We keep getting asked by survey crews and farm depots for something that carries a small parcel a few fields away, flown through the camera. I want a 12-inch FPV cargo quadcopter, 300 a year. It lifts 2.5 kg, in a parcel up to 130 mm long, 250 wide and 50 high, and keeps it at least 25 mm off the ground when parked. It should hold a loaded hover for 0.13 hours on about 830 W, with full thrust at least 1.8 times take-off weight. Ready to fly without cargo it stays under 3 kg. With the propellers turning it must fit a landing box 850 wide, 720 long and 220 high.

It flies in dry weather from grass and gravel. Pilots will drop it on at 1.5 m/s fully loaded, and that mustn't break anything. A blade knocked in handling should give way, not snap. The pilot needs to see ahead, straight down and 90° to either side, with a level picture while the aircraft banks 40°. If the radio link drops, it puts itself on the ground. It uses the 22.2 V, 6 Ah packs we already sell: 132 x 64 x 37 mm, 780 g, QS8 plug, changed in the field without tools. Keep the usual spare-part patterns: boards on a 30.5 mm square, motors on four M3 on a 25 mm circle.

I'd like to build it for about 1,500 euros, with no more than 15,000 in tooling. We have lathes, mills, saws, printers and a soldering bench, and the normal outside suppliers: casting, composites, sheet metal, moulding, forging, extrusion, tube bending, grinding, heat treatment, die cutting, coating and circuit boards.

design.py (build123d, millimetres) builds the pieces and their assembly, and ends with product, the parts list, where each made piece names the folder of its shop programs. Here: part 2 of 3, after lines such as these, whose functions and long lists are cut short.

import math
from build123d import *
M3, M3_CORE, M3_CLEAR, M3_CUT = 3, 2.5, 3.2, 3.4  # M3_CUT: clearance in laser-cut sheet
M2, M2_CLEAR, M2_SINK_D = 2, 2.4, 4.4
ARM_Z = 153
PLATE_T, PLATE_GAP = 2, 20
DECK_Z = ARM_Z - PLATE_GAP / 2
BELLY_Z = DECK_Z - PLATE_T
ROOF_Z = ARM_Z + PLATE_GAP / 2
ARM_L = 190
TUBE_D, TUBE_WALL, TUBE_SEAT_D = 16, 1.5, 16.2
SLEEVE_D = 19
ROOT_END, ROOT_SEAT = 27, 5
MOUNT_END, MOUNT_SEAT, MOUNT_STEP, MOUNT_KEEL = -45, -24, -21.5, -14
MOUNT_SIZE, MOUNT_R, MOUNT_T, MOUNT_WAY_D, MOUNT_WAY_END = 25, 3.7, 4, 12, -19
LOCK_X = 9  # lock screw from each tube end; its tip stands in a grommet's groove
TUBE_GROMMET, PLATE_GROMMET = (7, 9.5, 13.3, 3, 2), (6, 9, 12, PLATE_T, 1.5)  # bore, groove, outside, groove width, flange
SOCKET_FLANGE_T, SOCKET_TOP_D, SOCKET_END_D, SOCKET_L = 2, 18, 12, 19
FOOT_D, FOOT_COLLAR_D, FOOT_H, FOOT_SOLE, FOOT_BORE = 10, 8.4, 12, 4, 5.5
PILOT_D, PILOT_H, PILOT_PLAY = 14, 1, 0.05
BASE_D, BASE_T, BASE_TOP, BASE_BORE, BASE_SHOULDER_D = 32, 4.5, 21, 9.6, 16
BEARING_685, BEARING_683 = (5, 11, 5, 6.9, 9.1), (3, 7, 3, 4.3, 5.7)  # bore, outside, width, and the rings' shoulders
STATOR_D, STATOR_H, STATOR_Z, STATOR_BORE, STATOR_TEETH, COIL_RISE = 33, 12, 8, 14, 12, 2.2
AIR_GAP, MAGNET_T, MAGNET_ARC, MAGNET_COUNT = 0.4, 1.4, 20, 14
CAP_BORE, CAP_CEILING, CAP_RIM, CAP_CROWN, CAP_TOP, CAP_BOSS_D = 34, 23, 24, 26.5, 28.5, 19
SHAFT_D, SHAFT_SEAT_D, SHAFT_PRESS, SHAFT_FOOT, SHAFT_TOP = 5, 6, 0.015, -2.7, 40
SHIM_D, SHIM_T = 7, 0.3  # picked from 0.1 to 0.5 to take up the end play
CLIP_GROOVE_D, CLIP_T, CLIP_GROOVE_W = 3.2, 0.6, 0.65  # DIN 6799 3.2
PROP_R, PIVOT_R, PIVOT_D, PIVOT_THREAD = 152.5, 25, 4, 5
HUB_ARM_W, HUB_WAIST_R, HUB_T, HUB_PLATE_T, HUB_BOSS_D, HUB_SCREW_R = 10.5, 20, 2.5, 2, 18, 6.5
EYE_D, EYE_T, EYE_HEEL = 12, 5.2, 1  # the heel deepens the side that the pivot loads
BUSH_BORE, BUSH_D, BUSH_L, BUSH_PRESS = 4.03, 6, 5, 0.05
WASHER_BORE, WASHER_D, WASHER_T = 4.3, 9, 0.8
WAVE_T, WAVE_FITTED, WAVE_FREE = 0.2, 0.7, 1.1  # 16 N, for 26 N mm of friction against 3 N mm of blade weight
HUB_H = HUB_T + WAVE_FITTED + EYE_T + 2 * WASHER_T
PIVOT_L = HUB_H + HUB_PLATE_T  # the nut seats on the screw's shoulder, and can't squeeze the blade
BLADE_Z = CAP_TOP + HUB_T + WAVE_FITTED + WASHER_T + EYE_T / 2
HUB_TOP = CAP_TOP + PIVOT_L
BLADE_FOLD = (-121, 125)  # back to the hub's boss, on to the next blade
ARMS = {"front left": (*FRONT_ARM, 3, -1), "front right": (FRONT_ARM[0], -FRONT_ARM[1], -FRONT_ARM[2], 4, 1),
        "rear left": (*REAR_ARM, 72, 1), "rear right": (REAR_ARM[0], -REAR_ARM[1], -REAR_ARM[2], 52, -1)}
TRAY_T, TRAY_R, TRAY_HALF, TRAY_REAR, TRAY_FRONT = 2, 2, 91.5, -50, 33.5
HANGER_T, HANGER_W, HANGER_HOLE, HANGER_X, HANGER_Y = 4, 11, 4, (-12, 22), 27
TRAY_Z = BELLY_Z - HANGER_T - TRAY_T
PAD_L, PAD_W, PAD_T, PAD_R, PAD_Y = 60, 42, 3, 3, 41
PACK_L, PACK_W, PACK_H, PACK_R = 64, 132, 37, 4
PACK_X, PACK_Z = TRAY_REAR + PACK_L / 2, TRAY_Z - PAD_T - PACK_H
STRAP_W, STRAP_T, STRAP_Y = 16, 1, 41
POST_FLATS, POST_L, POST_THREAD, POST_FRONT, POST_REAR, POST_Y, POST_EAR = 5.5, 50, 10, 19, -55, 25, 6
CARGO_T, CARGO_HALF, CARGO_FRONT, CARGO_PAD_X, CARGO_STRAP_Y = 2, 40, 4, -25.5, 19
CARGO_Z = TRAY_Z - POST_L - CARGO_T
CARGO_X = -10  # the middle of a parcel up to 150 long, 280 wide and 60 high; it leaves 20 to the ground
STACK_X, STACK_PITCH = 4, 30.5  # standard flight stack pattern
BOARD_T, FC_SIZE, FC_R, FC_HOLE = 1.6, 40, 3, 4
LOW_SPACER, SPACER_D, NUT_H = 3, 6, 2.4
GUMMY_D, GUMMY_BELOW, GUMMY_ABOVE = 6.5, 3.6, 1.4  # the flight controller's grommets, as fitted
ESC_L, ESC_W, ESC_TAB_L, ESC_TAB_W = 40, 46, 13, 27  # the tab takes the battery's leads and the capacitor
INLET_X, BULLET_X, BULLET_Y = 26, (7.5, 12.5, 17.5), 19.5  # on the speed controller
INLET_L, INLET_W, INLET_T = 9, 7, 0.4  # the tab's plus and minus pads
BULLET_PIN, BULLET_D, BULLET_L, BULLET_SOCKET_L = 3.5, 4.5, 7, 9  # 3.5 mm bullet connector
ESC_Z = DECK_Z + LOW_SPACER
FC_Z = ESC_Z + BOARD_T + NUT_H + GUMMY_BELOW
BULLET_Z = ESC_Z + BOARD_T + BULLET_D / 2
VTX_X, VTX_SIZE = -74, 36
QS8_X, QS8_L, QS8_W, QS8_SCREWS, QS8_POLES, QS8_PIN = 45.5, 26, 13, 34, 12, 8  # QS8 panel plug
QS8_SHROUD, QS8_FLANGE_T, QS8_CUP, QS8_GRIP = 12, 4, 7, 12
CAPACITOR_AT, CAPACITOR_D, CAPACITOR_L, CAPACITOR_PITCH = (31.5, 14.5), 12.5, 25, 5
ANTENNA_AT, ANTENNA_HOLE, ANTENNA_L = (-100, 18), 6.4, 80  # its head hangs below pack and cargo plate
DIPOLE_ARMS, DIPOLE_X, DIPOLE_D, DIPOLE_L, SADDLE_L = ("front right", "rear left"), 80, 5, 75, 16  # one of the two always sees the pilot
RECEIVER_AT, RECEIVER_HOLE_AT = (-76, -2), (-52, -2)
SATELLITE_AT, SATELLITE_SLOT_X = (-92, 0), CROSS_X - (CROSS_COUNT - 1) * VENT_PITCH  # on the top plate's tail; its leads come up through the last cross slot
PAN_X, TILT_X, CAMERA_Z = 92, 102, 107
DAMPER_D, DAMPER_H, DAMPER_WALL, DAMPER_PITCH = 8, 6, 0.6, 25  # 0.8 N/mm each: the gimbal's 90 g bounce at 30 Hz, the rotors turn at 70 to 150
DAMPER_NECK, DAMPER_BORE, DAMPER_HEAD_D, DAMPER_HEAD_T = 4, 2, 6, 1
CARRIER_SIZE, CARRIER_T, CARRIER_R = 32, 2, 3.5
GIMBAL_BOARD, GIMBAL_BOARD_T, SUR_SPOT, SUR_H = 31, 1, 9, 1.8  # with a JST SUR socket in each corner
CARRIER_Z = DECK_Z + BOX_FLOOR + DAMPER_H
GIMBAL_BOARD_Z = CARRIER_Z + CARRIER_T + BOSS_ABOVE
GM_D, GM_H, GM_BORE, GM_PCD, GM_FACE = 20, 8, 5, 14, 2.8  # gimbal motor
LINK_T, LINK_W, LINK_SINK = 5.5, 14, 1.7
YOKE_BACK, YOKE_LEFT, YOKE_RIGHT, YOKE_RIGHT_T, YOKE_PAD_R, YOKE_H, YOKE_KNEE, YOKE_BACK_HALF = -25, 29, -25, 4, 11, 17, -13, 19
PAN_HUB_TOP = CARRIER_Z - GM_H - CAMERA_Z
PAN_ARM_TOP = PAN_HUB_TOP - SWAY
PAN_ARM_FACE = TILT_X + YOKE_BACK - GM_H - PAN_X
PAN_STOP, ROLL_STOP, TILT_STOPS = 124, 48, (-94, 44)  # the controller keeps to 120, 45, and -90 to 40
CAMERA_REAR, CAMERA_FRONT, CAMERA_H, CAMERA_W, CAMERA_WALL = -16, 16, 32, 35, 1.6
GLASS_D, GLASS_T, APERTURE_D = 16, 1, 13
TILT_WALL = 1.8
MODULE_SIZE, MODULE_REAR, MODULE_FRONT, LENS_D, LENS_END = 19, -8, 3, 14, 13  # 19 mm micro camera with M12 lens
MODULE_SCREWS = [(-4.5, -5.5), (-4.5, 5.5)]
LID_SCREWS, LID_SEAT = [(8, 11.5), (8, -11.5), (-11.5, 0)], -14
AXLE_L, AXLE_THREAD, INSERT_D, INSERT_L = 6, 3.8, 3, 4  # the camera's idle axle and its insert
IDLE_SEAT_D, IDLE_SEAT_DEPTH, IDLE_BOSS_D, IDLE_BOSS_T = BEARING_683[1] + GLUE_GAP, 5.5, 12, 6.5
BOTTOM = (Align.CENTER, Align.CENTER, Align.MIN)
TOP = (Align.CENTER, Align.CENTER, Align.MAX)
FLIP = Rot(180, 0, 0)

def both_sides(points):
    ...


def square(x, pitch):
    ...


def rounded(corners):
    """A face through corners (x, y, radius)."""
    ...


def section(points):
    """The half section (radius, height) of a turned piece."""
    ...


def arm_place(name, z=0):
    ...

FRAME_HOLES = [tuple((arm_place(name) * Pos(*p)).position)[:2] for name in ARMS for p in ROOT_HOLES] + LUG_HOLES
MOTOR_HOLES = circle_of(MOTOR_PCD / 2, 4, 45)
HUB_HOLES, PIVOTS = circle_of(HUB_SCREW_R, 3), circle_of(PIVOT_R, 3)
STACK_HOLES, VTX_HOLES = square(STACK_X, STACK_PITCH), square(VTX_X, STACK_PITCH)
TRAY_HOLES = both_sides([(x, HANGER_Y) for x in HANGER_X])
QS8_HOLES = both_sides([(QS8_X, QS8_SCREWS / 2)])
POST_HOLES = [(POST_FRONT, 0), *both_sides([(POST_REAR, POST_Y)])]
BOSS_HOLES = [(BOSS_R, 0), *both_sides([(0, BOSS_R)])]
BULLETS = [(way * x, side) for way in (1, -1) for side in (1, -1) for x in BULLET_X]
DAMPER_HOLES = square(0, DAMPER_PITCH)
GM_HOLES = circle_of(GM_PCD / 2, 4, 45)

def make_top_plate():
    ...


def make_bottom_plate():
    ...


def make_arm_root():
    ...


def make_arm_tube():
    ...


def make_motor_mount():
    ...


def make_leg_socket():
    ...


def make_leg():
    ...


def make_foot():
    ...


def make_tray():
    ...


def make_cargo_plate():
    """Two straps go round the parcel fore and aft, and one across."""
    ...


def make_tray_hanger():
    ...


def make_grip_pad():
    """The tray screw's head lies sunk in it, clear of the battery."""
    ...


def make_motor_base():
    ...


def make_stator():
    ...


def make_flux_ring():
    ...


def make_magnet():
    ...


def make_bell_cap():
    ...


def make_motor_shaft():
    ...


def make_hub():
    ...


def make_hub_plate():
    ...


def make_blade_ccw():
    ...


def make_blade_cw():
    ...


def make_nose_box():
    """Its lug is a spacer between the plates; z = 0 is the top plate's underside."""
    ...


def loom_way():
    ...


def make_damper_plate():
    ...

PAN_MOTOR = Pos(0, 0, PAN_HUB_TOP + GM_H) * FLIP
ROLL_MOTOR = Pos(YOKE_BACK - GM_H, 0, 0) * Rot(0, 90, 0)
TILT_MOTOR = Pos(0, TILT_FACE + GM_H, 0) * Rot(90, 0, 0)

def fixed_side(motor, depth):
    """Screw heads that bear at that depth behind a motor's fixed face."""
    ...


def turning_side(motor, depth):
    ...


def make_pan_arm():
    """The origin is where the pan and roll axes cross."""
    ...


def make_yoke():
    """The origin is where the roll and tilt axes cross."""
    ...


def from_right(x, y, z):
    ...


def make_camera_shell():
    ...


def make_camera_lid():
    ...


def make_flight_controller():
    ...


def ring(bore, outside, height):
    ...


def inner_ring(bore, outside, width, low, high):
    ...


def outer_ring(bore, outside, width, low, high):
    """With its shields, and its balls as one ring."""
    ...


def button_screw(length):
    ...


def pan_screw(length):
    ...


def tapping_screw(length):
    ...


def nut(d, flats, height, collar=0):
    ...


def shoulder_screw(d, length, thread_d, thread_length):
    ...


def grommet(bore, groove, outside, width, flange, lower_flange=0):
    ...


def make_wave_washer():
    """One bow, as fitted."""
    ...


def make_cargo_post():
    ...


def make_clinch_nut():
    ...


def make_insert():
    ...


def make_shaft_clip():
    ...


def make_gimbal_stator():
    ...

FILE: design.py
def make_gimbal_rotor():
    with BuildPart() as part:
        revolve(section([(GM_BORE / 2, 0.5), (2.98, 0.5), (2.98, GM_H - GM_FACE), (GM_D / 2 - 1.7, GM_H - GM_FACE), (GM_D / 2 - 1.7, GM_FACE + 0.3),
                         (GM_D / 2, GM_FACE + 0.3), (GM_D / 2, GM_H), (GM_BORE / 2, GM_H)]), Axis.Z)
        with Locations(*[(x, y, GM_H) for x, y in GM_HOLES]):
            Cylinder(M2 / 2, GM_FACE, align=TOP, mode=Mode.SUBTRACT)
    return part.part


def make_damper():
    """A hollow ball with a neck and a head at each end; z = 0 is its middle."""
    with BuildPart() as part:
        Sphere(DAMPER_D / 2)
        Box(DAMPER_D + 1, DAMPER_D + 1, DAMPER_H, mode=Mode.INTERSECT)
        Cylinder(DAMPER_NECK / 2, DAMPER_H + 2 * CARRIER_T)
        with Locations(*[end * Pos(0, 0, DAMPER_H / 2 + CARRIER_T) for end in (Pos(), FLIP)]):
            Cylinder(DAMPER_HEAD_D / 2, DAMPER_HEAD_T, align=BOTTOM)
        with BuildPart(mode=Mode.SUBTRACT):
            Sphere(DAMPER_D / 2 - DAMPER_WALL)
            Box(DAMPER_D, DAMPER_D, DAMPER_H - 2 * DAMPER_WALL, mode=Mode.INTERSECT)
        Hole(DAMPER_BORE / 2)
    return part.part


def make_camera_module():
    with BuildPart() as part:
        with BuildSketch(Plane.YZ.offset(MODULE_REAR)):
            RectangleRounded(MODULE_SIZE, MODULE_SIZE, 1.5)
        extrude(amount=MODULE_FRONT - MODULE_REAR)
        with BuildSketch(Plane.YZ):
            Circle(LENS_D / 2)
        extrude(amount=LENS_END)
        with Locations(*[from_right(x, -MODULE_SIZE / 2, z) for x, z in MODULE_SCREWS]):
            Cylinder(M2 / 2, 4.5, align=TOP, mode=Mode.SUBTRACT)
    return part.part


def module(length, width, thickness, pitch, hole, blocks):
    """A bought board with its parts as blocks (x, y, length, width, height)."""
    with BuildPart() as part:
        with BuildSketch():
            RectangleRounded(length, width, 3)
            if pitch:
                with Locations(*square(0, pitch)):
                    Circle(hole / 2, mode=Mode.SUBTRACT)
        extrude(amount=thickness)
        add([Solid.make_box(a, b, c, Plane((x - a / 2, y - b / 2, thickness))) for x, y, a, b, c in blocks])
    return part.part


def make_speed_controller():
    fets = [(x, y, 5, 6, 1) for x in (-8.5, -2.8, 2.8, 8.5) for y in (-11.5, -4, 4, 11.5)]
    with BuildPart() as part:
        add(module(ESC_L, ESC_W, BOARD_T, STACK_PITCH, M3_CLEAR, [*fets, (0, ESC_W / 2 - 2, 10, 4, 3)]))
        with Locations((ESC_L / 2, 0)):
            Box(ESC_TAB_L, ESC_TAB_W, BOARD_T, align=(Align.MIN, Align.CENTER, Align.MIN))
        with Locations(*[(x, y, BOARD_T) for x, y in both_sides([(INLET_X, QS8_POLES / 2)])]):
            Box(INLET_L, INLET_W, INLET_T, align=BOTTOM)
        with Locations(*[Pos(x, side * BULLET_Y, BOARD_T) * Rot(0, 0, 90 * side) for x, side in BULLETS]):
            Box(ESC_W / 2 - BULLET_Y, 3, 0.8, align=(Align.MIN, Align.CENTER, Align.MIN))
            with Locations(Pos(BULLET_SOCKET_L, 0, BULLET_D / 2) * Rot(0, 90, 0)):
                Cylinder(BULLET_D / 2, BULLET_SOCKET_L, align=TOP)
                Cylinder(BULLET_PIN / 2, BULLET_L, align=TOP, mode=Mode.SUBTRACT)
    return part.part


def make_motor_plug():
    with BuildPart() as part:
        Cylinder(BULLET_PIN / 2, BULLET_L - 0.5, align=TOP)
        chamfer(part.edges().sort_by(Axis.Z)[0], 0.6)
        Cylinder(BULLET_D / 2, BULLET_L, align=BOTTOM)
    return part.part


def make_video_transmitter():
    return module(VTX_SIZE, VTX_SIZE, BOARD_T, STACK_PITCH, M3_CLEAR, [(-1, 0, 22, 22, 3), *((x, 0, 1.2, 22, 7) for x in range(-11, 10, 4)), (15, 0, 4, 8, 3), (-15.5, 0, 4, 4, 3)])


def make_receiver():
    return module(22, 13, 1.6, 0, 0, [(-3, 0, 12, 10, 1.5), (5, 5, 2.6, 2.6, 1.3), (5, -5, 2.6, 2.6, 1.3), (8.5, 0, 4, 6, 3)])


def make_satellite_receiver():
    return module(28, 22, 1.6, 0, 0, [(-4, 0, 18, 18, 4), (11.5, 0, 4, 9, 3)])


def make_gimbal_board():
    sockets = [(x, y, 8, 3, SUR_H) for x, y in square(0, 2 * SUR_SPOT)]
    with BuildPart() as part:
        add(module(GIMBAL_BOARD, GIMBAL_BOARD, GIMBAL_BOARD_T, 0, 0, [*sockets, (-7.5, 0, 5, 5, 1), (0, 7, 4, 4, 1), (0, -7, 4, 4, 1), (-13, 0, 4, 9, 3)]))
        extrude(loom_way(), GIMBAL_BOARD_T, mode=Mode.SUBTRACT)
        with Locations(*BOSS_HOLES):
            Hole(M2_CLEAR / 2)
    return part.part


def make_capacitor():
    with BuildPart() as part:
        with BuildSketch(Plane.XZ):
            with Locations((0, CAPACITOR_D / 2 + 0.5)):
                Circle(CAPACITOR_D / 2)
            Rectangle(8, 2.5, align=(Align.CENTER, Align.MIN))  # adhesive saddle
        extrude(amount=-CAPACITOR_L)
    return part.part


def make_antenna():
    with BuildPart() as part:
        with Locations((0, 0, -ANTENNA_L)):
            Cylinder(7, 16, align=BOTTOM)
        fillet(part.edges().filter_by(GeomType.CIRCLE), 3)
        Cylinder(2.5, ANTENNA_L - 1, align=TOP)
        Cylinder(5, 10, align=TOP)
        Cylinder(3, 7, align=BOTTOM)
    return part.part


def make_control_antenna():
    """The origin is on the axis of the tube that it hangs under."""
    with BuildPart() as part:
        Cylinder(DIPOLE_D / 2, TUBE_D / 2 + DIPOLE_L, align=TOP)
        fillet(part.edges().sort_by(Axis.Z)[0], 2)
        Box(SADDLE_L, 10, TUBE_D / 2 + 2.5, align=TOP)
        Cylinder(TUBE_D / 2, SADDLE_L, rotation=(0, 90, 0), mode=Mode.SUBTRACT)
    return part.part


def make_power_socket():
    with BuildPart() as part:
        with BuildSketch():
            SlotOverall(QS8_SCREWS + 8, QS8_W + 2, rotation=90)
            with Locations(*both_sides([(0, QS8_SCREWS / 2)])):
                Circle(M3 / 2, mode=Mode.SUBTRACT)
        extrude(amount=QS8_FLANGE_T)
        with BuildSketch():
            RectangleRounded(QS8_W, QS8_L, 1.7)
            RectangleRounded(QS8_W - 2, QS8_L - 2, 1, mode=Mode.SUBTRACT)
        extrude(amount=-QS8_SHROUD)
        with Locations(*both_sides([(0, QS8_POLES / 2)])):
            Cylinder(QS8_PIN / 2, QS8_FLANGE_T + QS8_CUP, align=BOTTOM)
            Cylinder(QS8_PIN / 2, QS8_SHROUD - 2, align=TOP)
    return part.part


def make_power_plug():
    with BuildPart() as part:
        with BuildSketch():
            RectangleRounded(QS8_W, QS8_L, 1.7)
        extrude(amount=-QS8_GRIP)
        with BuildSketch():
            RectangleRounded(QS8_W - 2, QS8_L - 2, 1)
            with Locations(*both_sides([(0, QS8_POLES / 2)])):
                Circle(QS8_PIN / 2, mode=Mode.SUBTRACT)
        extrude(amount=QS8_SHROUD - 1)
    return part.part


def make_battery():
    with BuildPart() as part:
        Box(PACK_L, PACK_W, PACK_H, align=BOTTOM)
        fillet(part.edges().filter_by(Axis.Y), PACK_R)
    return part.part


def make_strap(length, high, radius=0):
    """Drawn tight round that length and height."""
    half = length / 2
    loop = lambda out: rounded([(-half - out, -out, radius + out), (half + out, -out, radius + out), (half + out, high + out, out), (-half - out, high + out, out)])
    with BuildPart() as part:
        extrude(Plane.XZ * loop(STRAP_T), STRAP_W / 2, both=True)
        extrude(Plane.XZ * loop(0), STRAP_W / 2, both=True, mode=Mode.SUBTRACT)
    return part.part


# ---------------------------------------------------------------- places

ROOTS = [arm_place(name, ARM_Z) for name in ARMS]
MOTORS = [root * Pos(ARM_L, 0, 0) for root in ROOTS]
ROTORS = [Pos(motor.position) * Rot(0, 0, arm[3]) for motor, arm in zip(MOTORS, ARMS.values())]
SENSES = [arm[4] for arm in ARMS.values()]
BLADES = [rotor * Rot(0, 0, 120 * k) * Pos(PIVOT_R, 0, 0) for rotor in ROTORS for k in range(3)]
BLADE_SENSES = [sense for sense in SENSES for _ in range(3)]
BEARING_SEATS = (-PILOT_H, BASE_TOP - BEARING_685[2])
PAN = Pos(PAN_X, 0, CAMERA_Z)
CAMERA = Pos(TILT_X, 0, CAMERA_Z)
GIMBAL_MOTORS = [PAN * PAN_MOTOR, CAMERA * ROLL_MOTOR, CAMERA * TILT_MOTOR]
MOTOR_PLUGS = [Pos(STACK_X + x, side * (BULLET_Y + BULLET_SOCKET_L), BULLET_Z) * Rot(-90 * side, 0, 0) for x, side in BULLETS]
CARGO_PAD = Pos(CARGO_PAD_X, 0, CARGO_Z - PAD_T)
IDLE_BEARING = CAMERA * from_right(0, YOKE_RIGHT + IDLE_SEAT_DEPTH, 0)


def at(points, z, turn=Rot()):
    return [Pos(x, y, z) * turn for x, y in points]


def lead(d, colour, corners, body="frame"):
    """A cable along straight runs, bent at each corner to 3.2 diameters. A body's name among the corners hands it on to that body."""
    spots = []
    for corner in corners:
        if isinstance(corner, str):
            body = corner
        else:
            spots.append((body, Vector(corner)))
    runs = [(b - a).normalized() for (_, a), (_, b) in zip(spots, spots[1:])]
    through = [(*spots[0], runs[0])]
    for (owner, point), before, after in zip(spots[1:], runs, runs[1:]):
        half = math.radians(before.get_angle(after)) / 2
        if half < 0.05:
            through.append((owner, point, before + after))
            continue
        radius = 3.2 * d / min(1, 2 * half)
        through += [(owner, point - before * radius * math.tan(half), before),
                    (owner, point + (after - before).normalized() * radius * (1 / math.cos(half) - 1), before + after),
                    (owner, point + after * radius * math.tan(half), after)]
    through.append((*spots[-1], runs[-1]))
    return {"d": d, "finish": colour + " rubber", "through": [[b, [round(v, 2) for v in p], [round(v, 3) for v in way.normalized()]] for b, p, way in through]}


def phase_lead(arm, phase):
    """From a stator through the tube and the root to its plug at the speed controller; phase is -1, 0 or 1."""
    root, (x, y, *_) = ROOTS[arm], list(ARMS.values())[arm]
    side, way, row, high = math.copysign(1, y), math.copysign(1, x), 2.3 * phase, 2.4
    inside = [(ARM_L - 11.5, row, STATOR_Z - COIL_RISE), (ARM_L - 15.5, row, high), (ARM_L - 23, row, high), (ARM_L - 30, row, 0), (130, row, 0), (85, 0.72 * row, 0.72 * row),
              (40, 0, row), (20, 0, row), (-13, 0, row)]
    end = (MOTOR_PLUGS[3 * arm + 1 - phase] * Pos(0, 0, BULLET_L)).position
    lane = end.Y + side * (9.5 + row)
    return lead(2.2, "black", [(root * Pos(*p)).position for p in inside] + [(STACK_X + way * (BULLET_X[-1] + 12.5 + row / 2), lane, end.Z + 1 + row / 2), (end.X, lane, end.Z), end])


def coax(arm, along, onward):
    """From a control antenna along the underside of its arm, then on under the bottom plate to the receiver."""
    low, tube = BELLY_Z - 0.8, -TUBE_D / 2 - 0.8
    side = math.copysign(1, onward[-1][1])
    run = [(DIPOLE_X - SADDLE_L / 2, 0, tube), (ROOT_END + 16, 0, tube), (ROOT_END + 4, 0, low - ARM_Z), (along, 0, low - ARM_Z)]
    socket = (RECEIVER_AT[0] + 5, RECEIVER_AT[1] + side * 6.3, BELLY_Z - 2.3)
    return lead(1.2, "black", [(arm_place(arm, ARM_Z) * Pos(*p)).position for p in run] + [(*p, low) for p in onward[:-1]] + [(*onward[-1], socket[2]), socket])


def from_socket(x, y, corner):
    """A loom's slack: from its socket on the gimbal controller in an arch to above the way down."""
    top = GIMBAL_BOARD_Z + GIMBAL_BOARD_T + SUR_H
    u, v = square(PAN_X, 2 * SUR_SPOT)[corner]
    return [(u, v, top), (u, v, top + 3.3), (x, y, top + 3.3), (x, y, CARRIER_Z)]


def gimbal_lead(lane, corner, end):
    """From the gimbal controller down the hollow pan motor and along the pan arm, then on by end."""
    hub, back = CAMERA_Z + PAN_ARM_TOP - 3.5, PAN_X + PAN_ARM_FACE - 3.7
    return lead(1, "black", [*from_socket(PAN_X, lane, corner), "pan arm", (PAN_X, lane, hub), (back + 16, lane, hub), (back, lane, hub - 16), *end(back)])


def along_yoke(lane, level, end):
    """Through the hollow roll motor and along the yoke's left arm."""
    z, back, side = CAMERA_Z + level, TILT_X + YOKE_BACK + 3.5, YOKE_LEFT - 1.9
    return lambda x: [(x, lane, CAMERA_Z), (PAN_X + PAN_ARM_FACE + 1.5, lane, CAMERA_Z), "yoke", (TILT_X + YOKE_BACK - 1.5, 0, z), (back, 0, z), (back, YOKE_BACK_HALF - 1.2, z),
                      (TILT_X + YOKE_KNEE + 2, side, z), (end[0][0], side, z), *[p if isinstance(p, str) else (*p, z) for p in end]]


def copies(name, each, k=0):
    """The k-th lot of so many copies."""
    return [f"{name}-{each * k + i + 1}" for i in range(each)]


def put(names, way=(0, 0, 1), travel=30, frame=Pos()):
    return {"put": [names] if isinstance(names, str) else names, "from": [round(v, 4) for v in (Rot(*frame.orientation) * Pos(*way)).position], "travel": travel}


def group(name, first, *steps):
    return {"group": name, "steps": [{"put": [first] if isinstance(first, str) else first}, *steps]}


def blade_name(k):
    return f"Blade {'CCW' if BLADE_SENSES[k] > 0 else 'CW'}-{BLADE_SENSES[:k + 1].count(BLADE_SENSES[k])}"


def bearing(k):
    return [f"Motor bearing outer ring-{k}", f"Motor bearing inner ring-{k}"]


def gimbal_motor(k):
    return [f"Gimbal motor stator-{k}", f"Gimbal motor rotor-{k}"]


UP, DOWN, FORE, AFT, LEFT, RIGHT = (0, 0, 1), (0, 0, -1), (1, 0, 0), (-1, 0, 0), (0, 1, 0), (0, -1, 0)


def arm_steps(k):
    n = k + 1
    return [group(f"bell {n}", f"Bell cap-{n}", put(f"Motor shaft-{n}", UP, 40), put(f"Rotor ring-{n}", DOWN), put(copies("Magnet", MAGNET_COUNT, k), DOWN)),
            group(f"motor {n}", f"Motor base-{n}", put(bearing(2 * n - 1), DOWN), put(bearing(2 * n)), put(f"Stator-{n}"), put(f"Shaft shim-{n}"), put(f"@bell {n}"),
                  put(f"Shaft clip-{n}", AFT, 20, ROTORS[k])),
            group(f"tube {n}", f"Arm tube-{n}", put(f"Tube grommet-{2 * n - 1}", AFT, 30, ROOTS[k]), put(f"Tube grommet-{2 * n}", FORE, 30, ROOTS[k])),
            group(f"arm {n}", f"Motor mount-{n}", put(f"@motor {n}"), put(f"Leg socket-{n}", DOWN), put(copies("Motor screw", 4, k), DOWN),
                  put(f"@tube {n}", AFT, 30, ROOTS[k]), put(f"Arm root-{n}", AFT, 30, ROOTS[k]), put(copies("Tube screw", 2, k), DOWN),
                  put(f"Leg-{n}", DOWN), put(f"Foot-{n}", DOWN)),
            put(f"@arm {n}", UP, 40), put(copies("Frame screw", 4, k), DOWN), put(copies("Motor plug", 3, k), UP, 10, MOTOR_PLUGS[3 * k])]


def propeller_steps(k):
    """It is built upside down, with the blades on rests: the three screws stand in the hub plate, and pilot all that follows."""
    n, washers, three = k + 1, copies("Blade washer", 6, k), range(3 * k, 3 * k + 3)
    return [*[group(f"bushed blade {i + 1}", blade_name(i), put(f"Blade bush-{i + 1}")) for i in three],
            group(f"propeller {n}", f"Hub plate-{n}", put(copies("Pivot screw", 3, k)), put(washers[1::2], DOWN), *[put(f"@bushed blade {i + 1}", DOWN) for i in three],
                  put(washers[::2], DOWN), put(copies("Wave washer", 3, k), DOWN), put(f"Hub-{n}", DOWN), put(copies("Pivot nut", 3, k), DOWN)),
            put(f"@propeller {n}"), put(copies("Hub screw", 3, k))]


def made(name, material, finish):
    return {name: {"folder": name.lower().replace(" ", "_"), "material": material, "finish": finish}}


def bought(name, what, finish="blackened steel", **more):
    return {name: {"bought": what, "finish": finish, **more}}


def thread(d, pitch, start, end, male=False):
    return {"male": male, "d": d, "pitch": pitch, "from": list(start), "to": list(end)}


if __name__ == "__main__":
    root, tube, mount, socket, leg, foot = make_arm_root(), make_arm_tube(), make_motor_mount(), make_leg_socket(), make_leg(), make_foot()
    base, stator, flux_ring, magnet, cap, shaft, clip = make_motor_base(), make_stator(), make_flux_ring(), make_magnet(), make_bell_cap(), make_motor_shaft(), make_shaft_clip()
    hub, hub_plate, blade_ccw, blade_cw, pivot_screw = make_hub(), make_hub_plate(), make_blade_ccw(), make_blade_cw(), shoulder_screw(PIVOT_D, PIVOT_L, M3, PIVOT_THREAD)
    tube_grommet, shim = grommet(*TUBE_GROMMET), ring(SHAFT_D + 0.05, SHIM_D, SHIM_T)
    locks = (ROOT_SEAT + LOCK_X, ARM_L + MOUNT_SEAT - LOCK_X)
    hanger, pad, clinch_nut, damper, post = make_tray_hanger(), make_grip_pad(), make_clinch_nut(), make_damper(), make_cargo_post()
    strap, cargo_strap = make_strap(PACK_L, PACK_H + PAD_T + TRAY_T, PACK_R), make_strap(PAD_W, PAD_T + CARGO_T)
    bush, wave_washer, motor_plug, dipole = ring(BUSH_BORE, BUSH_D, BUSH_L), make_wave_washer(), make_motor_plug(), make_control_antenna()
    gimbal_stator, gimbal_rotor = make_gimbal_stator(), make_gimbal_rotor()
    inner_685, outer_685, inner_683, outer_683 = inner_ring(*BEARING_685), outer_ring(*BEARING_685), inner_ring(*BEARING_683), outer_ring(*BEARING_683)
    m3 = {length: button_screw(length) for length in (6, 8, 10, 12, 18, 20)}
    m2 = {length: pan_screw(length) for length in (4, 6, 8)}
    lock_screw, board_screw, lid_screw = tapping_screw(4.5), tapping_screw(6.5), tapping_screw(9.5)
    plain_nut, lock_nut, washer = nut(M3, 5.5, NUT_H), nut(M3, 5.5, NUT_H, 4), ring(WASHER_BORE, WASHER_D, WASHER_T)
    low_spacer, gummy = ring(M3_CLEAR, SPACER_D, LOW_SPACER), grommet(M3, FC_HOLE, GUMMY_D, BOARD_T, GUMMY_ABOVE, GUMMY_BELOW)
    pan_motor, roll_motor, tilt_motor = GIMBAL_MOTORS
    link_grip = LINK_T - LINK_SINK
    assembly = Compound(children=[
        Pos(0, 0, BELLY_Z) * make_bottom_plate(),  # Bottom plate-1
        Pos(0, 0, ROOF_Z) * make_top_plate(),  # Top plate-1
        *[p * m3[8] for p in at(FRAME_HOLES, BELLY_Z, FLIP) + at(FRAME_HOLES, ROOF_Z + PLATE_T)],  # Frame screw
        *[p * root for p in ROOTS],  # Arm root
        *[p * Pos(ROOT_SEAT, 0, 0) * tube for p in ROOTS],  # Arm tube
        *[p * mount for p in MOTORS],  # Motor mount
        *[p * Pos(x, 0, -SLEEVE_D / 2) * FLIP * lock_screw for p in ROOTS for x in locks],  # Tube screw
        *[p * Pos(x, 0, 0) * Rot(0, 90, 0) * tube_grommet for p in ROOTS for x in locks],  # Tube grommet
        *[p * Pos(0, 0, -MOUNT_T) * socket for p in MOTORS],  # Leg socket
        *[p * Pos(0, 0, FOOT_SOLE - ARM_Z) * leg for p in MOTORS],  # Leg
        *[p * Pos(0, 0, -ARM_Z) * foot for p in MOTORS],  # Foot
        *[p * q * m3[10] for p in MOTORS for q in at(MOTOR_HOLES, -MOUNT_T - SOCKET_FLANGE_T, FLIP)],  # Motor screw
        *[p * base for p in MOTORS],  # Motor base
        *[p * Pos(0, 0, STATOR_Z) * stator for p in MOTORS],  # Stator
        *[p * Pos(0, 0, z) * outer_685 for p in MOTORS for z in BEARING_SEATS],  # Motor bearing outer ring
        *[p * Pos(0, 0, z) * inner_685 for p in MOTORS for z in BEARING_SEATS],  # Motor bearing inner ring
        *[p * shaft for p in ROTORS],  # Motor shaft
        *[p * Pos(0, 0, -PILOT_H - CLIP_T) * clip for p in ROTORS],  # Shaft clip
        *[p * Pos(0, 0, BASE_TOP) * shim for p in ROTORS],  # Shaft shim
        *[p * cap for p in ROTORS],  # Bell cap
        *[p * flux_ring for p in ROTORS],  # Rotor ring
        *[p * Rot(0, 0, 360 * k / MAGNET_COUNT - MAGNET_ARC / 2) * Pos(0, 0, STATOR_Z) * magnet for p in ROTORS for k in range(MAGNET_COUNT)],  # Magnet
        *[p * Pos(0, 0, CAP_TOP) * hub for p in ROTORS],  # Hub
        *[p * Pos(0, 0, CAP_TOP + HUB_H) * hub_plate for p in ROTORS],  # Hub plate
        *[p * q * m3[18] for p in ROTORS for q in at(HUB_HOLES, HUB_TOP)],  # Hub screw
        *[p * Pos(0, 0, BLADE_Z) * blade_cw for p, sense in zip(BLADES, BLADE_SENSES) if sense < 0],  # Blade CW
        *[p * Pos(0, 0, BLADE_Z) * blade_ccw for p, sense in zip(BLADES, BLADE_SENSES) if sense > 0],  # Blade CCW
        *[p * Pos(0, 0, z) * washer for p in BLADES for z in (BLADE_Z - EYE_T / 2 - WASHER_T, BLADE_Z + EYE_T / 2)],  # Blade washer
        *[p * Pos(0, 0, BLADE_Z - BUSH_L / 2) * bush for p in BLADES],  # Blade bush
        *[p * Pos(0, 0, CAP_TOP + HUB_T) * wave_washer for p in BLADES],  # Wave washer
        *[p * Pos(0, 0, HUB_TOP) * pivot_screw for p in BLADES],  # Pivot screw
        *[p * Pos(0, 0, CAP_TOP) * FLIP * lock_nut for p in BLADES],  # Pivot nut
        Pos(0, 0, TRAY_Z) * make_tray(),  # Tray-1
        *[p * hanger for p in at(both_sides([(0, HANGER_Y)]), BELLY_Z - HANGER_T)],  # Tray hanger
        *[p * clinch_nut for p in at(TRAY_HOLES, DECK_Z)],  # Tray nut
        *[p * m3[10] for p in at(TRAY_HOLES, TRAY_Z, FLIP)],  # Tray screw
        *[p * pad for p in (Pos(PACK_X, PAD_Y, TRAY_Z - PAD_T), Pos(PACK_X, -PAD_Y, TRAY_Z) * FLIP, CARGO_PAD * Rot(0, 0, 90))],  # Grip pad
        *[p * post for p in at(POST_HOLES, TRAY_Z - POST_L)],  # Cargo post

        *[p * m3[8] for p in at(POST_HOLES, TRAY_Z + TRAY_T) + at(POST_HOLES, CARGO_Z, FLIP)],  # Post screw
        Pos(0, 0, CARGO_Z) * make_cargo_plate(),  # Cargo plate-1
        *[CARGO_PAD * Pos(0, y, 0) * cargo_strap for y in (CARGO_STRAP_Y, -CARGO_STRAP_Y)],  # Cargo strap
        CARGO_PAD * Pos(0, 0, -STRAP_T) * Rot(0, 0, 90) * make_strap(PAD_L, PAD_T + CARGO_T + 2 * STRAP_T),  # Cross strap-1
        Pos(PACK_X, 0, PACK_Z) * make_battery(),  # Battery-1
        *[p * strap for p in at(both_sides([(PACK_X, STRAP_Y)]), PACK_Z)],  # Strap
        Pos(QS8_X, 0, DECK_Z) * make_power_socket(),  # Power socket-1
        Pos(QS8_X, 0, DECK_Z - QS8_SHROUD) * make_power_plug(),  # Battery plug-1
        *[p * m3[6] for p in at(QS8_HOLES, BELLY_Z, FLIP)],  # Socket screw
        Pos(*CAPACITOR_AT, DECK_Z) * make_capacitor(),  # Capacitor-1
        Pos(STACK_X, 0, ESC_Z) * make_speed_controller(),  # Speed controller-1
        *[p * motor_plug for p in MOTOR_PLUGS],  # Motor plug
        Pos(STACK_X, 0, FC_Z) * make_flight_controller(),  # Flight controller-1
        Pos(VTX_X, 0, ESC_Z) * make_video_transmitter(),  # Video transmitter-1
        *[p * m3[20] for p in at(STACK_HOLES, BELLY_Z, FLIP)],  # Stack screw
        *[p * m3[12] for p in at(VTX_HOLES, BELLY_Z, FLIP)],  # Transmitter screw
        *[p * low_spacer for p in at(STACK_HOLES + VTX_HOLES, DECK_Z)],  # Low spacer
        *[p * plain_nut for p in at(STACK_HOLES, ESC_Z + BOARD_T)],  # Clamp nut
        *[p * gummy for p in at(STACK_HOLES, FC_Z + BOARD_T / 2)],  # Stack damper
        *[p * lock_nut for p in at(STACK_HOLES, FC_Z + BOARD_T + GUMMY_ABOVE) + at(VTX_HOLES, ESC_Z + BOARD_T)],  # Stack nut
        Pos(*RECEIVER_AT, BELLY_Z) * FLIP * make_receiver(),  # Receiver-1
        Pos(*SATELLITE_AT, ROOF_Z + PLATE_T) * make_satellite_receiver(),  # Satellite receiver-1
        *[arm_place(name, ARM_Z) * Pos(DIPOLE_X, 0, 0) * dipole for name in DIPOLE_ARMS],  # Control antenna
        Pos(*RECEIVER_HOLE_AT, BELLY_Z + PLATE_T / 2) * grommet(*PLATE_GROMMET),  # Plate grommet-1
        Pos(*ANTENNA_AT, BELLY_Z) * make_antenna(),  # Video antenna-1
        Pos(*ANTENNA_AT, DECK_Z) * nut(6, 10, 3.2),  # Antenna nut-1
        Pos(PAN_X, 0, ROOF_Z) * make_nose_box(),  # Nose box-1
        *[Pos(PAN_X, 0, 0) * p * damper for p in at(DAMPER_HOLES, CARRIER_Z - DAMPER_H / 2)],  # Gimbal damper
        Pos(PAN_X, 0, CARRIER_Z) * make_damper_plate(),  # Damper plate-1
        Pos(PAN_X, 0, GIMBAL_BOARD_Z) * make_gimbal_board(),  # Gimbal controller-1
        *[Pos(PAN_X, 0, 0) * p * board_screw for p in at(BOSS_HOLES, GIMBAL_BOARD_Z + GIMBAL_BOARD_T)],  # Board screw
        *[p * gimbal_stator for p in GIMBAL_MOTORS],  # Gimbal motor stator
        *[p * gimbal_rotor for p in GIMBAL_MOTORS],  # Gimbal motor rotor
        PAN * make_pan_arm(),  # Pan arm-1
        CAMERA * make_yoke(),  # Yoke-1
        *[p * m2[4] for p in fixed_side(pan_motor, CARRIER_T) + turning_side(tilt_motor, TILT_WALL)],  # Short gimbal screw
        *[p * m2[6] for p in turning_side(pan_motor, link_grip) + fixed_side(roll_motor, link_grip) + turning_side(roll_motor, link_grip) + fixed_side(tilt_motor, link_grip)],  # Gimbal screw
        IDLE_BEARING * outer_683,  # Tilt bearing outer ring-1
        IDLE_BEARING * inner_683,  # Tilt bearing inner ring-1
        CAMERA * from_right(0, -CAMERA_W / 2 - AXLE_L, 0) * shoulder_screw(BEARING_683[0], AXLE_L, M2, AXLE_THREAD),  # Tilt axle-1
        CAMERA * from_right(0, -CAMERA_W / 2, 0) * make_insert(),  # Axle insert-1
        CAMERA * make_camera_shell(),  # Camera shell-1
        CAMERA * make_camera_lid(),  # Camera lid-1
        CAMERA * make_camera_module(),  # Camera module-1
        CAMERA * Pos(CAMERA_FRONT - GLASS_T, 0, 0) * Rot(0, 90, 0) * ring(0, GLASS_D, GLASS_T),  # Lens glass-1
        *[CAMERA * from_right(x, LID_SEAT, z) * lid_screw for x, z in LID_SCREWS],  # Lid screw
        *[CAMERA * from_right(x, LID_SEAT, z) * m2[8] for x, z in MODULE_SCREWS],  # Module screw
    ])

    AL, HARD_AL, BLACK, SLATE = "aluminium 6061-T6", "aluminium 7075-T6", "#1b1d21 anodised aluminium", "#464b55 anodised aluminium"
    GIMBAL_MOTOR = "hollow-shaft brushless gimbal motor 20 x 8, 12 V 0.3 A, with bearings, magnetic encoder and a six-core loom"
    QS8 = "QS8 anti-spark connector, 120 A continuous and 180 A for a minute"
    BATTERY_GRAMS = 780
    esc_top, fc_plug, gimbal_plug = ESC_Z + BOARD_T, FC_Z + BOARD_T + 1.5, GIMBAL_BOARD_Z + GIMBAL_BOARD_T + 1.5
    cap_z, inlet_z, inlet_top, inlet_rear = DECK_Z + CAPACITOR_D / 2 + 0.5, esc_top + 3.6, esc_top + INLET_T, STACK_X + INLET_X - INLET_L / 2
    cap_plus, cap_minus = (CAPACITOR_AT[0] + way * CAPACITOR_PITCH / 2 for way in (1, -1))
    cap_bend, inlet_side = ESC_TAB_W / 2 - 1, (QS8_POLES + INLET_W) / 2
    poles = [(QS8_POLES / 2, "red"), (-QS8_POLES / 2, "black")]
    ribbon = [(4.5, "red"), (3.5, "red"), (2.5, "black"), (1.5, "black"), (0.5, "yellow"), *((-1.5 - k, "white") for k in range(4))]  # supply, return, current reading, four throttles
    gimbal_loom = [(-3, "red"), (-2, "red"), (-1, "black"), (0, "black"), (1, "yellow"), (2, "white"), (3, "white")]  # supply, return, video, serial pair
    radio_lead, fc_rear = [(1.5, "red"), (0.5, "black"), (-0.5, "yellow"), (-1.5, "white")], STACK_X - FC_SIZE / 2  # supply, return, two signals
    satellite_loom = [(-2.5, "red"), (-1.5, "black"), (-0.5, "yellow"), (0.5, "yellow"), (1.5, "white"), (2.5, "white")]  # supply, return, serial pair, compass pair
    fc_right, roof_lane, satellite_plug = -FC_SIZE / 2, ROOF_Z - 1.1, ROOF_Z + PLATE_T + 3
    product = {
        "name": "12-inch cargo FPV quadcopter",
        "yearly": 300,
        "pieces": {
            **made("Top plate", HARD_AL, SLATE), **made("Bottom plate", HARD_AL, "#33363c anodised aluminium"),
            **made("Arm root", HARD_AL, BLACK), **made("Arm tube", HARD_AL, "#55575c anodised aluminium"), **made("Motor mount", AL, BLACK),
            **made("Leg socket", AL, BLACK), **made("Leg", HARD_AL, "#a4a5a8 anodised aluminium"), **made("Foot", "rubber EPDM", "grey rubber"),
            **made("Motor base", AL, BLACK), **made("Bell cap", AL, BLACK), **made("Rotor ring", "mild steel S235", "#1b1d21 paint"),
            **made("Motor shaft", "stainless steel 420", "steel"),
            **made("Hub", HARD_AL, BLACK), **made("Hub plate", HARD_AL, BLACK),
            **made("Blade CW", "PA6-GF30", "#171b21 plastic"), **made("Blade CCW", "PA6-GF30", "#171b21 plastic"),
            **made("Tray", "aluminium 5052-H32", "#3c444e anodised aluminium"), **made("Tray hanger", "aluminium 5052-H32", BLACK), **made("Grip pad", "rubber EPDM", "black rubber"),
            **made("Nose box", AL, "#22262d anodised aluminium"), **made("Damper plate", "PA12", "black plastic"), **made("Cargo plate", HARD_AL, BLACK),
            **made("Pan arm", "PA12", "black plastic"), **made("Yoke", "PA12", "black plastic"),
            **made("Camera shell", "PA12", "black plastic"), **made("Camera lid", "PA12", "black plastic"),
            **made("Flight controller", "FR4", "green plastic"),
            **bought("Stator", "brushless motor stator 3312 with 12 coils, 600 rpm/V, 22.2 V 45 A", "#5a2f18 paint", material="copper", grams=60),  # enamelled copper on silicon steel
            **bought("Magnet", "neodymium arc magnet N48SH 12 x 6 x 1.4", "nickel", grams=0.8),
            **bought("Motor bearing outer ring", "BEARING 685", "steel"), **bought("Motor bearing inner ring", "BEARING 685", "steel"),
            **bought("Tilt bearing outer ring", "BEARING 683", "steel"), **bought("Tilt bearing inner ring", "BEARING 683", "steel"),
            **bought("Shaft clip", "DIN6799 3.2"), **bought("Shaft shim", "brass shim 5 x 7 x 0.3", "brass", material="brass C260", grams=0.05),
            **bought("Tilt axle", "shoulder screw 3 x 6, M2", material="stainless steel 304", grams=0.7,
                     threads=[thread(M2, 0.4, (0, 0, -AXLE_L), (0, 0, -AXLE_L - AXLE_THREAD), True)]),
            **bought("Axle insert", f"INSERT M2x{INSERT_L}", "brass"),
            **bought("Tube grommet", "rubber grommet 7 x 9.5 x 3", "black rubber", grams=0.6), **bought("Plate grommet", "rubber grommet 6 x 9 x 2", "black rubber", grams=0.4),
            **bought("Frame screw", "ISO7380 M3x8"), **bought("Motor screw", "ISO7380 M3x10"), **bought("Tray screw", "ISO7380 M3x10"),
            **bought("Hub screw", "ISO7380 M3x18"), **bought("Stack screw", "ISO7380 M3x20"), **bought("Transmitter screw", "ISO7380 M3x12"),
            **bought("Socket screw", "ISO7380 M3x6"), **bought("Tube screw", "TAPPING 2.2x4.5"), **bought("Lid screw", "TAPPING 2.2x9.5"),
            **bought("Short gimbal screw", "ISO7045 M2x4"), **bought("Gimbal screw", "ISO7045 M2x6"),
            **bought("Board screw", "TAPPING 2.2x6.5"), **bought("Module screw", "ISO7045 M2x8"), **bought("Post screw", "ISO7380 M3x8"), **bought("Clamp nut", "ISO4032 M3"),
            **bought("Pivot screw", "low-head shoulder screw 4 x 12, M3", "stainless steel", material="stainless steel 304", grams=1.8,
                     threads=[thread(M3, 0.5, (0, 0, -PIVOT_L), (0, 0, -PIVOT_L - PIVOT_THREAD), True)]),
            **bought("Pivot nut", "ISO10511 M3"), **bought("Stack nut", "ISO10511 M3"), **bought("Tray nut", "CLINCH M3", "stainless steel"),  # the hardened kind, for 7075
            **bought("Antenna nut", "ISO4035 M6", "brass"), **bought("Blade washer", "NYLON M4", "black plastic"),
            **bought("Blade bush", "sintered bronze bush 4 x 6 x 5", "bronze", material="sintered bronze", grams=0.5),
            **bought("Wave washer", f"wave washer {WASHER_BORE} x {WASHER_D} x {WAVE_T} with one bow, free height {WAVE_FREE}", "stainless steel",
                     material="stainless spring steel 301", grams=0.08, flexible=True),
            **bought("Low spacer", "aluminium spacer 3.2 x 6 x 3", BLACK, material=AL, grams=0.16),
            **bought("Cargo post", "aluminium hexagon spacer M3 x 50, tapped at both ends", BLACK, material=AL, grams=3.2,
                     threads=[thread(M3, 0.5, (0, 0, 0), (0, 0, POST_THREAD)), thread(M3, 0.5, (0, 0, POST_L), (0, 0, POST_L - POST_THREAD))]),
            **bought("Stack damper", "silicone flight controller grommet M3 for a 4 mm hole, 7 long", "blue rubber", material="silicone", grams=0.15),  # squeezed 0.4
            **bought("Gimbal damper", "hollow silicone damper ball 8 x 6, 30 Shore A, 0.8 N/mm", "black rubber", material="silicone", grams=0.2),
            **bought("Gimbal motor stator", GIMBAL_MOTOR, BLACK, grams=6, threads=[thread(M2, 0.4, (x, y, 0), (x, y, GM_FACE)) for x, y in GM_HOLES]),
            **bought("Gimbal motor rotor", GIMBAL_MOTOR, BLACK, grams=6, threads=[thread(M2, 0.4, (x, y, GM_H), (x, y, GM_H - GM_FACE)) for x, y in GM_HOLES]),
            **bought("Gimbal controller", "three-axis gimbal controller board 12 V 1 A", "black plastic", grams=5),
            **bought("Camera module", "19 mm FPV camera module with M12 lens and inertial sensor, 12 V 0.1 A", "black plastic", grams=10,
                     threads=[thread(M2, 0.4, (x, -MODULE_SIZE / 2, z), (x, 4.5 - MODULE_SIZE / 2, z)) for x, z in MODULE_SCREWS]),
            **bought("Lens glass", "coated optical window 16 x 1", "#10d8e0 plastic", material="glass", grams=0.5),
            **bought("Speed controller", "four-channel brushless speed controller 6S 4 x 60 A with current sensor and bullet sockets", "black plastic", grams=34),
            **bought("Motor plug", "3.5 mm bullet plug 60 A in a sleeve", "black plastic", grams=0.8),
            **bought("Capacitor", "low-ESR capacitor 1000 uF 50 V on an adhesive saddle", "black plastic", grams=5),
            **bought("Video transmitter", "5.8 GHz video transmitter 12 V 0.7 A with heat sink", "black plastic", grams=22),
            **bought("Video antenna", "5.8 GHz antenna on a stalk, with M6 bulkhead", "black plastic", grams=9, threads=[thread(6, 1, (0, 0, 0), (0, 0, 7), True)]),
            **bought("Receiver", "2.4 GHz diversity radio receiver 5 V 0.1 A with two U.FL sockets", "black plastic", grams=2),
            **bought("Satellite receiver", "satellite receiver 28 x 22 with compass, 5 V 0.05 A, with a six-core lead", "black plastic", grams=7),
            **bought("Control antenna", "2.4 GHz sleeve dipole antenna on an adhesive saddle, with U.FL lead", "black plastic", grams=3),
            **bought("Power socket", QS8 + ", panel half", "black plastic", grams=22,
                     threads=[thread(M3, 0.5, (0, y, 0), (0, y, QS8_FLANGE_T)) for y in (QS8_SCREWS / 2, -QS8_SCREWS / 2)]),
            **bought("Battery plug", QS8 + ", cable half", "black plastic", grams=18),
            # It takes the rotors' braking current: only the fuse lies in its main lead, and the protection watches the cells
            **bought("Battery", "lithium-polymer battery 6S 22.2 V 6 Ah 30C with 150 A fuse, protection and thermistor", "#202226 plastic", grams=BATTERY_GRAMS),
            **bought("Strap", "hook-and-loop battery strap 16 x 300", "black fabric", material="fabric", grams=4),
            **bought("Cargo strap", "hook-and-loop strap 16 x 550", "black fabric", material="fabric", grams=7),
            **bought("Cross strap", "hook-and-loop strap 16 x 800", "black fabric", material="fabric", grams=10),
        },
        "bodies": {
            "frame": ["Bottom plate-1"],
            **{f"{name} rotor": [f"{piece}-{k + 1}" for piece in ("Motor shaft", "Shaft clip", "Shaft shim", "Bell cap", "Rotor ring", "Hub", "Hub plate")]
               + [copy for piece, each in (("Motor bearing inner ring", 2), ("Magnet", MAGNET_COUNT), ("Hub screw", 3), ("Blade washer", 6), ("Wave washer", 3), ("Pivot screw", 3), ("Pivot nut", 3))
                  for copy in copies(piece, each, k)] for k, name in enumerate(ARMS)},
            **{f"blade {k + 1}": [blade_name(k), f"Blade bush-{k + 1}"] for k in range(len(BLADES))},
            "pan arm": ["Pan arm-1", "Gimbal motor rotor-1", "Gimbal motor stator-2", *copies("Gimbal screw", 8)],
            "yoke": ["Yoke-1", "Gimbal motor rotor-2", "Gimbal motor stator-3", "Tilt bearing outer ring-1", *copies("Gimbal screw", 8, 1)],
            "camera": ["Camera shell-1", "Camera lid-1", "Camera module-1", "Lens glass-1", "Gimbal motor rotor-3", "Tilt axle-1", "Axle insert-1", "Tilt bearing inner ring-1",
                       *copies("Short gimbal screw", 4, 1), *copies("Lid screw", 3), *copies("Module screw", 2)],
        },
        # Every screw that goes into a tapped hole is set in medium thread locker, and the tube screws in the tubes' epoxy
        "joins": [
            *[[f"{a}-{n}", f"{b}-{n}", how] for n in range(1, 5) for a, b, how in (
                ("Arm tube", "Arm root", "glue"), ("Arm tube", "Motor mount", "glue"), ("Leg", "Leg socket", "glue"), ("Foot", "Leg", "press"),
                ("Stator", "Motor base", "glue"), ("Motor shaft", "Bell cap", "press"), ("Rotor ring", "Bell cap", "glue"), ("Shaft clip", "Motor shaft", "snap"))],
            *[[copy, f"{seat}-{k + 1}", how] for k in range(4) for piece, each, seat, how in (
                ("Motor bearing outer ring", 2, "Motor base", "press"), ("Tube grommet", 2, "Arm tube", "press"), ("Magnet", MAGNET_COUNT, "Rotor ring", "glue"))
              for copy in copies(piece, each, k)],
            *[[copy, "Bottom plate-1", "press"] for copy in copies("Tray nut", 4)],
            *[[f"Blade bush-{k + 1}", blade_name(k), "press"] for k in range(len(BLADES))],
            *[[copy, "Tray-1", "glue"] for copy in copies("Grip pad", 2)], ["Grip pad-3", "Cargo plate-1", "glue"],
            *[[copy, "Cargo plate-1", "tie"] for copy in [*copies("Cargo strap", 2), "Cross strap-1"]],
            *[[copy, held, "tie"] for copy in copies("Strap", 2) for held in ("Tray-1", "Battery-1")],  # drawn tight through a buckle, and closed by hook and loop
            ["Battery plug-1", "Power socket-1", "press"],  # held by its sprung contacts, and pulled by hand
            *[[copy, "Speed controller-1", "press"] for copy in copies("Motor plug", len(BULLETS))],  # likewise
            *[[f"Control antenna-{k + 1}", f"Arm tube-{list(ARMS).index(name) + 1}", "glue"] for k, name in enumerate(DIPOLE_ARMS)],
            *[[copy, "Flight controller-1", "snap"] for copy in copies("Stack damper", 4)],
            *[[copy, plate, "snap"] for copy in copies("Gimbal damper", 4) for plate in ("Nose box-1", "Damper plate-1")],
            ["Capacitor-1", "Bottom plate-1", "glue"], ["Receiver-1", "Bottom plate-1", "glue"], ["Satellite receiver-1", "Top plate-1", "glue"],  # on foam tape
            ["Axle insert-1", "Camera lid-1", "press"],  # knurled, and melted into a hole 0.4 smaller
            ["Plate grommet-1", "Bottom plate-1", "snap"],
            ["Lens glass-1", "Camera shell-1", "glue"], ["Tilt bearing outer ring-1", "Yoke-1", "glue"],
        ],
        "joints": [
            *[{"name": f"{name} rotor", "type": "hinge", "on": "frame", "moves": f"{name} rotor", "at": list(ROTORS[k].position), "axis": [0, 0, SENSES[k]]} for k, name in enumerate(ARMS)],
            *[{"name": f"blade {k + 1}", "type": "hinge", "on": f"{list(ARMS)[k // 3]} rotor", "moves": f"blade {k + 1}", "at": list((place * Pos(0, 0, BLADE_Z)).position),
               "axis": [0, 0, BLADE_SENSES[k]], "range": BLADE_FOLD, "holds_by": [f"Blade washer-{2 * k + 1}", blade_name(k)]} for k, place in enumerate(BLADES)],
            {"name": "pan", "type": "hinge", "on": "frame", "moves": "pan arm", "at": [PAN_X, 0, CAMERA_Z + PAN_HUB_TOP], "axis": UP, "range": [-PAN_STOP, PAN_STOP]},
            {"name": "roll", "type": "hinge", "on": "pan arm", "moves": "yoke", "at": [TILT_X + YOKE_BACK, 0, CAMERA_Z], "axis": FORE, "range": [-ROLL_STOP, ROLL_STOP]},
            {"name": "tilt", "type": "hinge", "on": "yoke", "moves": "camera", "at": [TILT_X, 0, CAMERA_Z], "axis": RIGHT, "range": TILT_STOPS},
        ],
        "stops": [{"joint": joint, "at": end, "between": pair} for joint, ends, pair in (
            ("pan", (-PAN_STOP, PAN_STOP), ["Pan arm-1", "Damper plate-1"]), ("roll", (-ROLL_STOP, ROLL_STOP), ["Yoke-1", "Pan arm-1"]),
            ("tilt", TILT_STOPS, ["Camera lid-1", "Yoke-1"])) for end in ends],
        # The rotors run through the arms' bending modes, so each bell is balanced to 0.3 g mm with epoxy putty under its cap, the blades
        # of a set are matched to 0.02 g, each propeller is balanced on a mandrel, and the gyroscope's notch filters follow the rotors' speeds.
        # A rotor's motor gives 0.016 N m an ampere: 28 A rated, 44 A peak. Its propeller takes 0.56 N m at 9000 rpm and lifts 27 N;
        # the four lift 2.1 times the take-off weight, and hover it at 6100 rpm. One magnet is named for the bell's fourteen
        "drives": [
            *[{"joint": f"{name} rotor", "by": [f"Stator-{k + 1}", f"Magnet-{MAGNET_COUNT * k + 1}"], "rated": 0.45, "peak": 0.7, "speed": 54000} for k, name in enumerate(ARMS)],
            *[{"joint": name, "by": gimbal_motor(k + 1), "rated": 0.01, "peak": 0.02, "speed": 100} for k, name in enumerate(("pan", "roll", "tilt"))],
        ],
        # The cargo hangs under the belly, 108 below the blades.
        "tools": [{"on": "Cargo plate-1", "at": [CARGO_X, 0, CARGO_Z - PAD_T], "payload_kg": 2.5}],
        # Three times the cargo's weight; as much as the cargo at full thrust, for a larger pack in the top plate's strap slots;
        # and a level touchdown with cargo at 1.5 m/s, which puts 340 N on each leg
        "carries": [{"on": ["Cargo plate-1"], "newtons": 75}, {"on": ["Tray-1"], "newtons": 75}, {"on": ["Top plate-1"], "newtons": 55},
                    {"on": copies("Arm root", 4), "newtons": 4 * 340}],
        "balances": True,
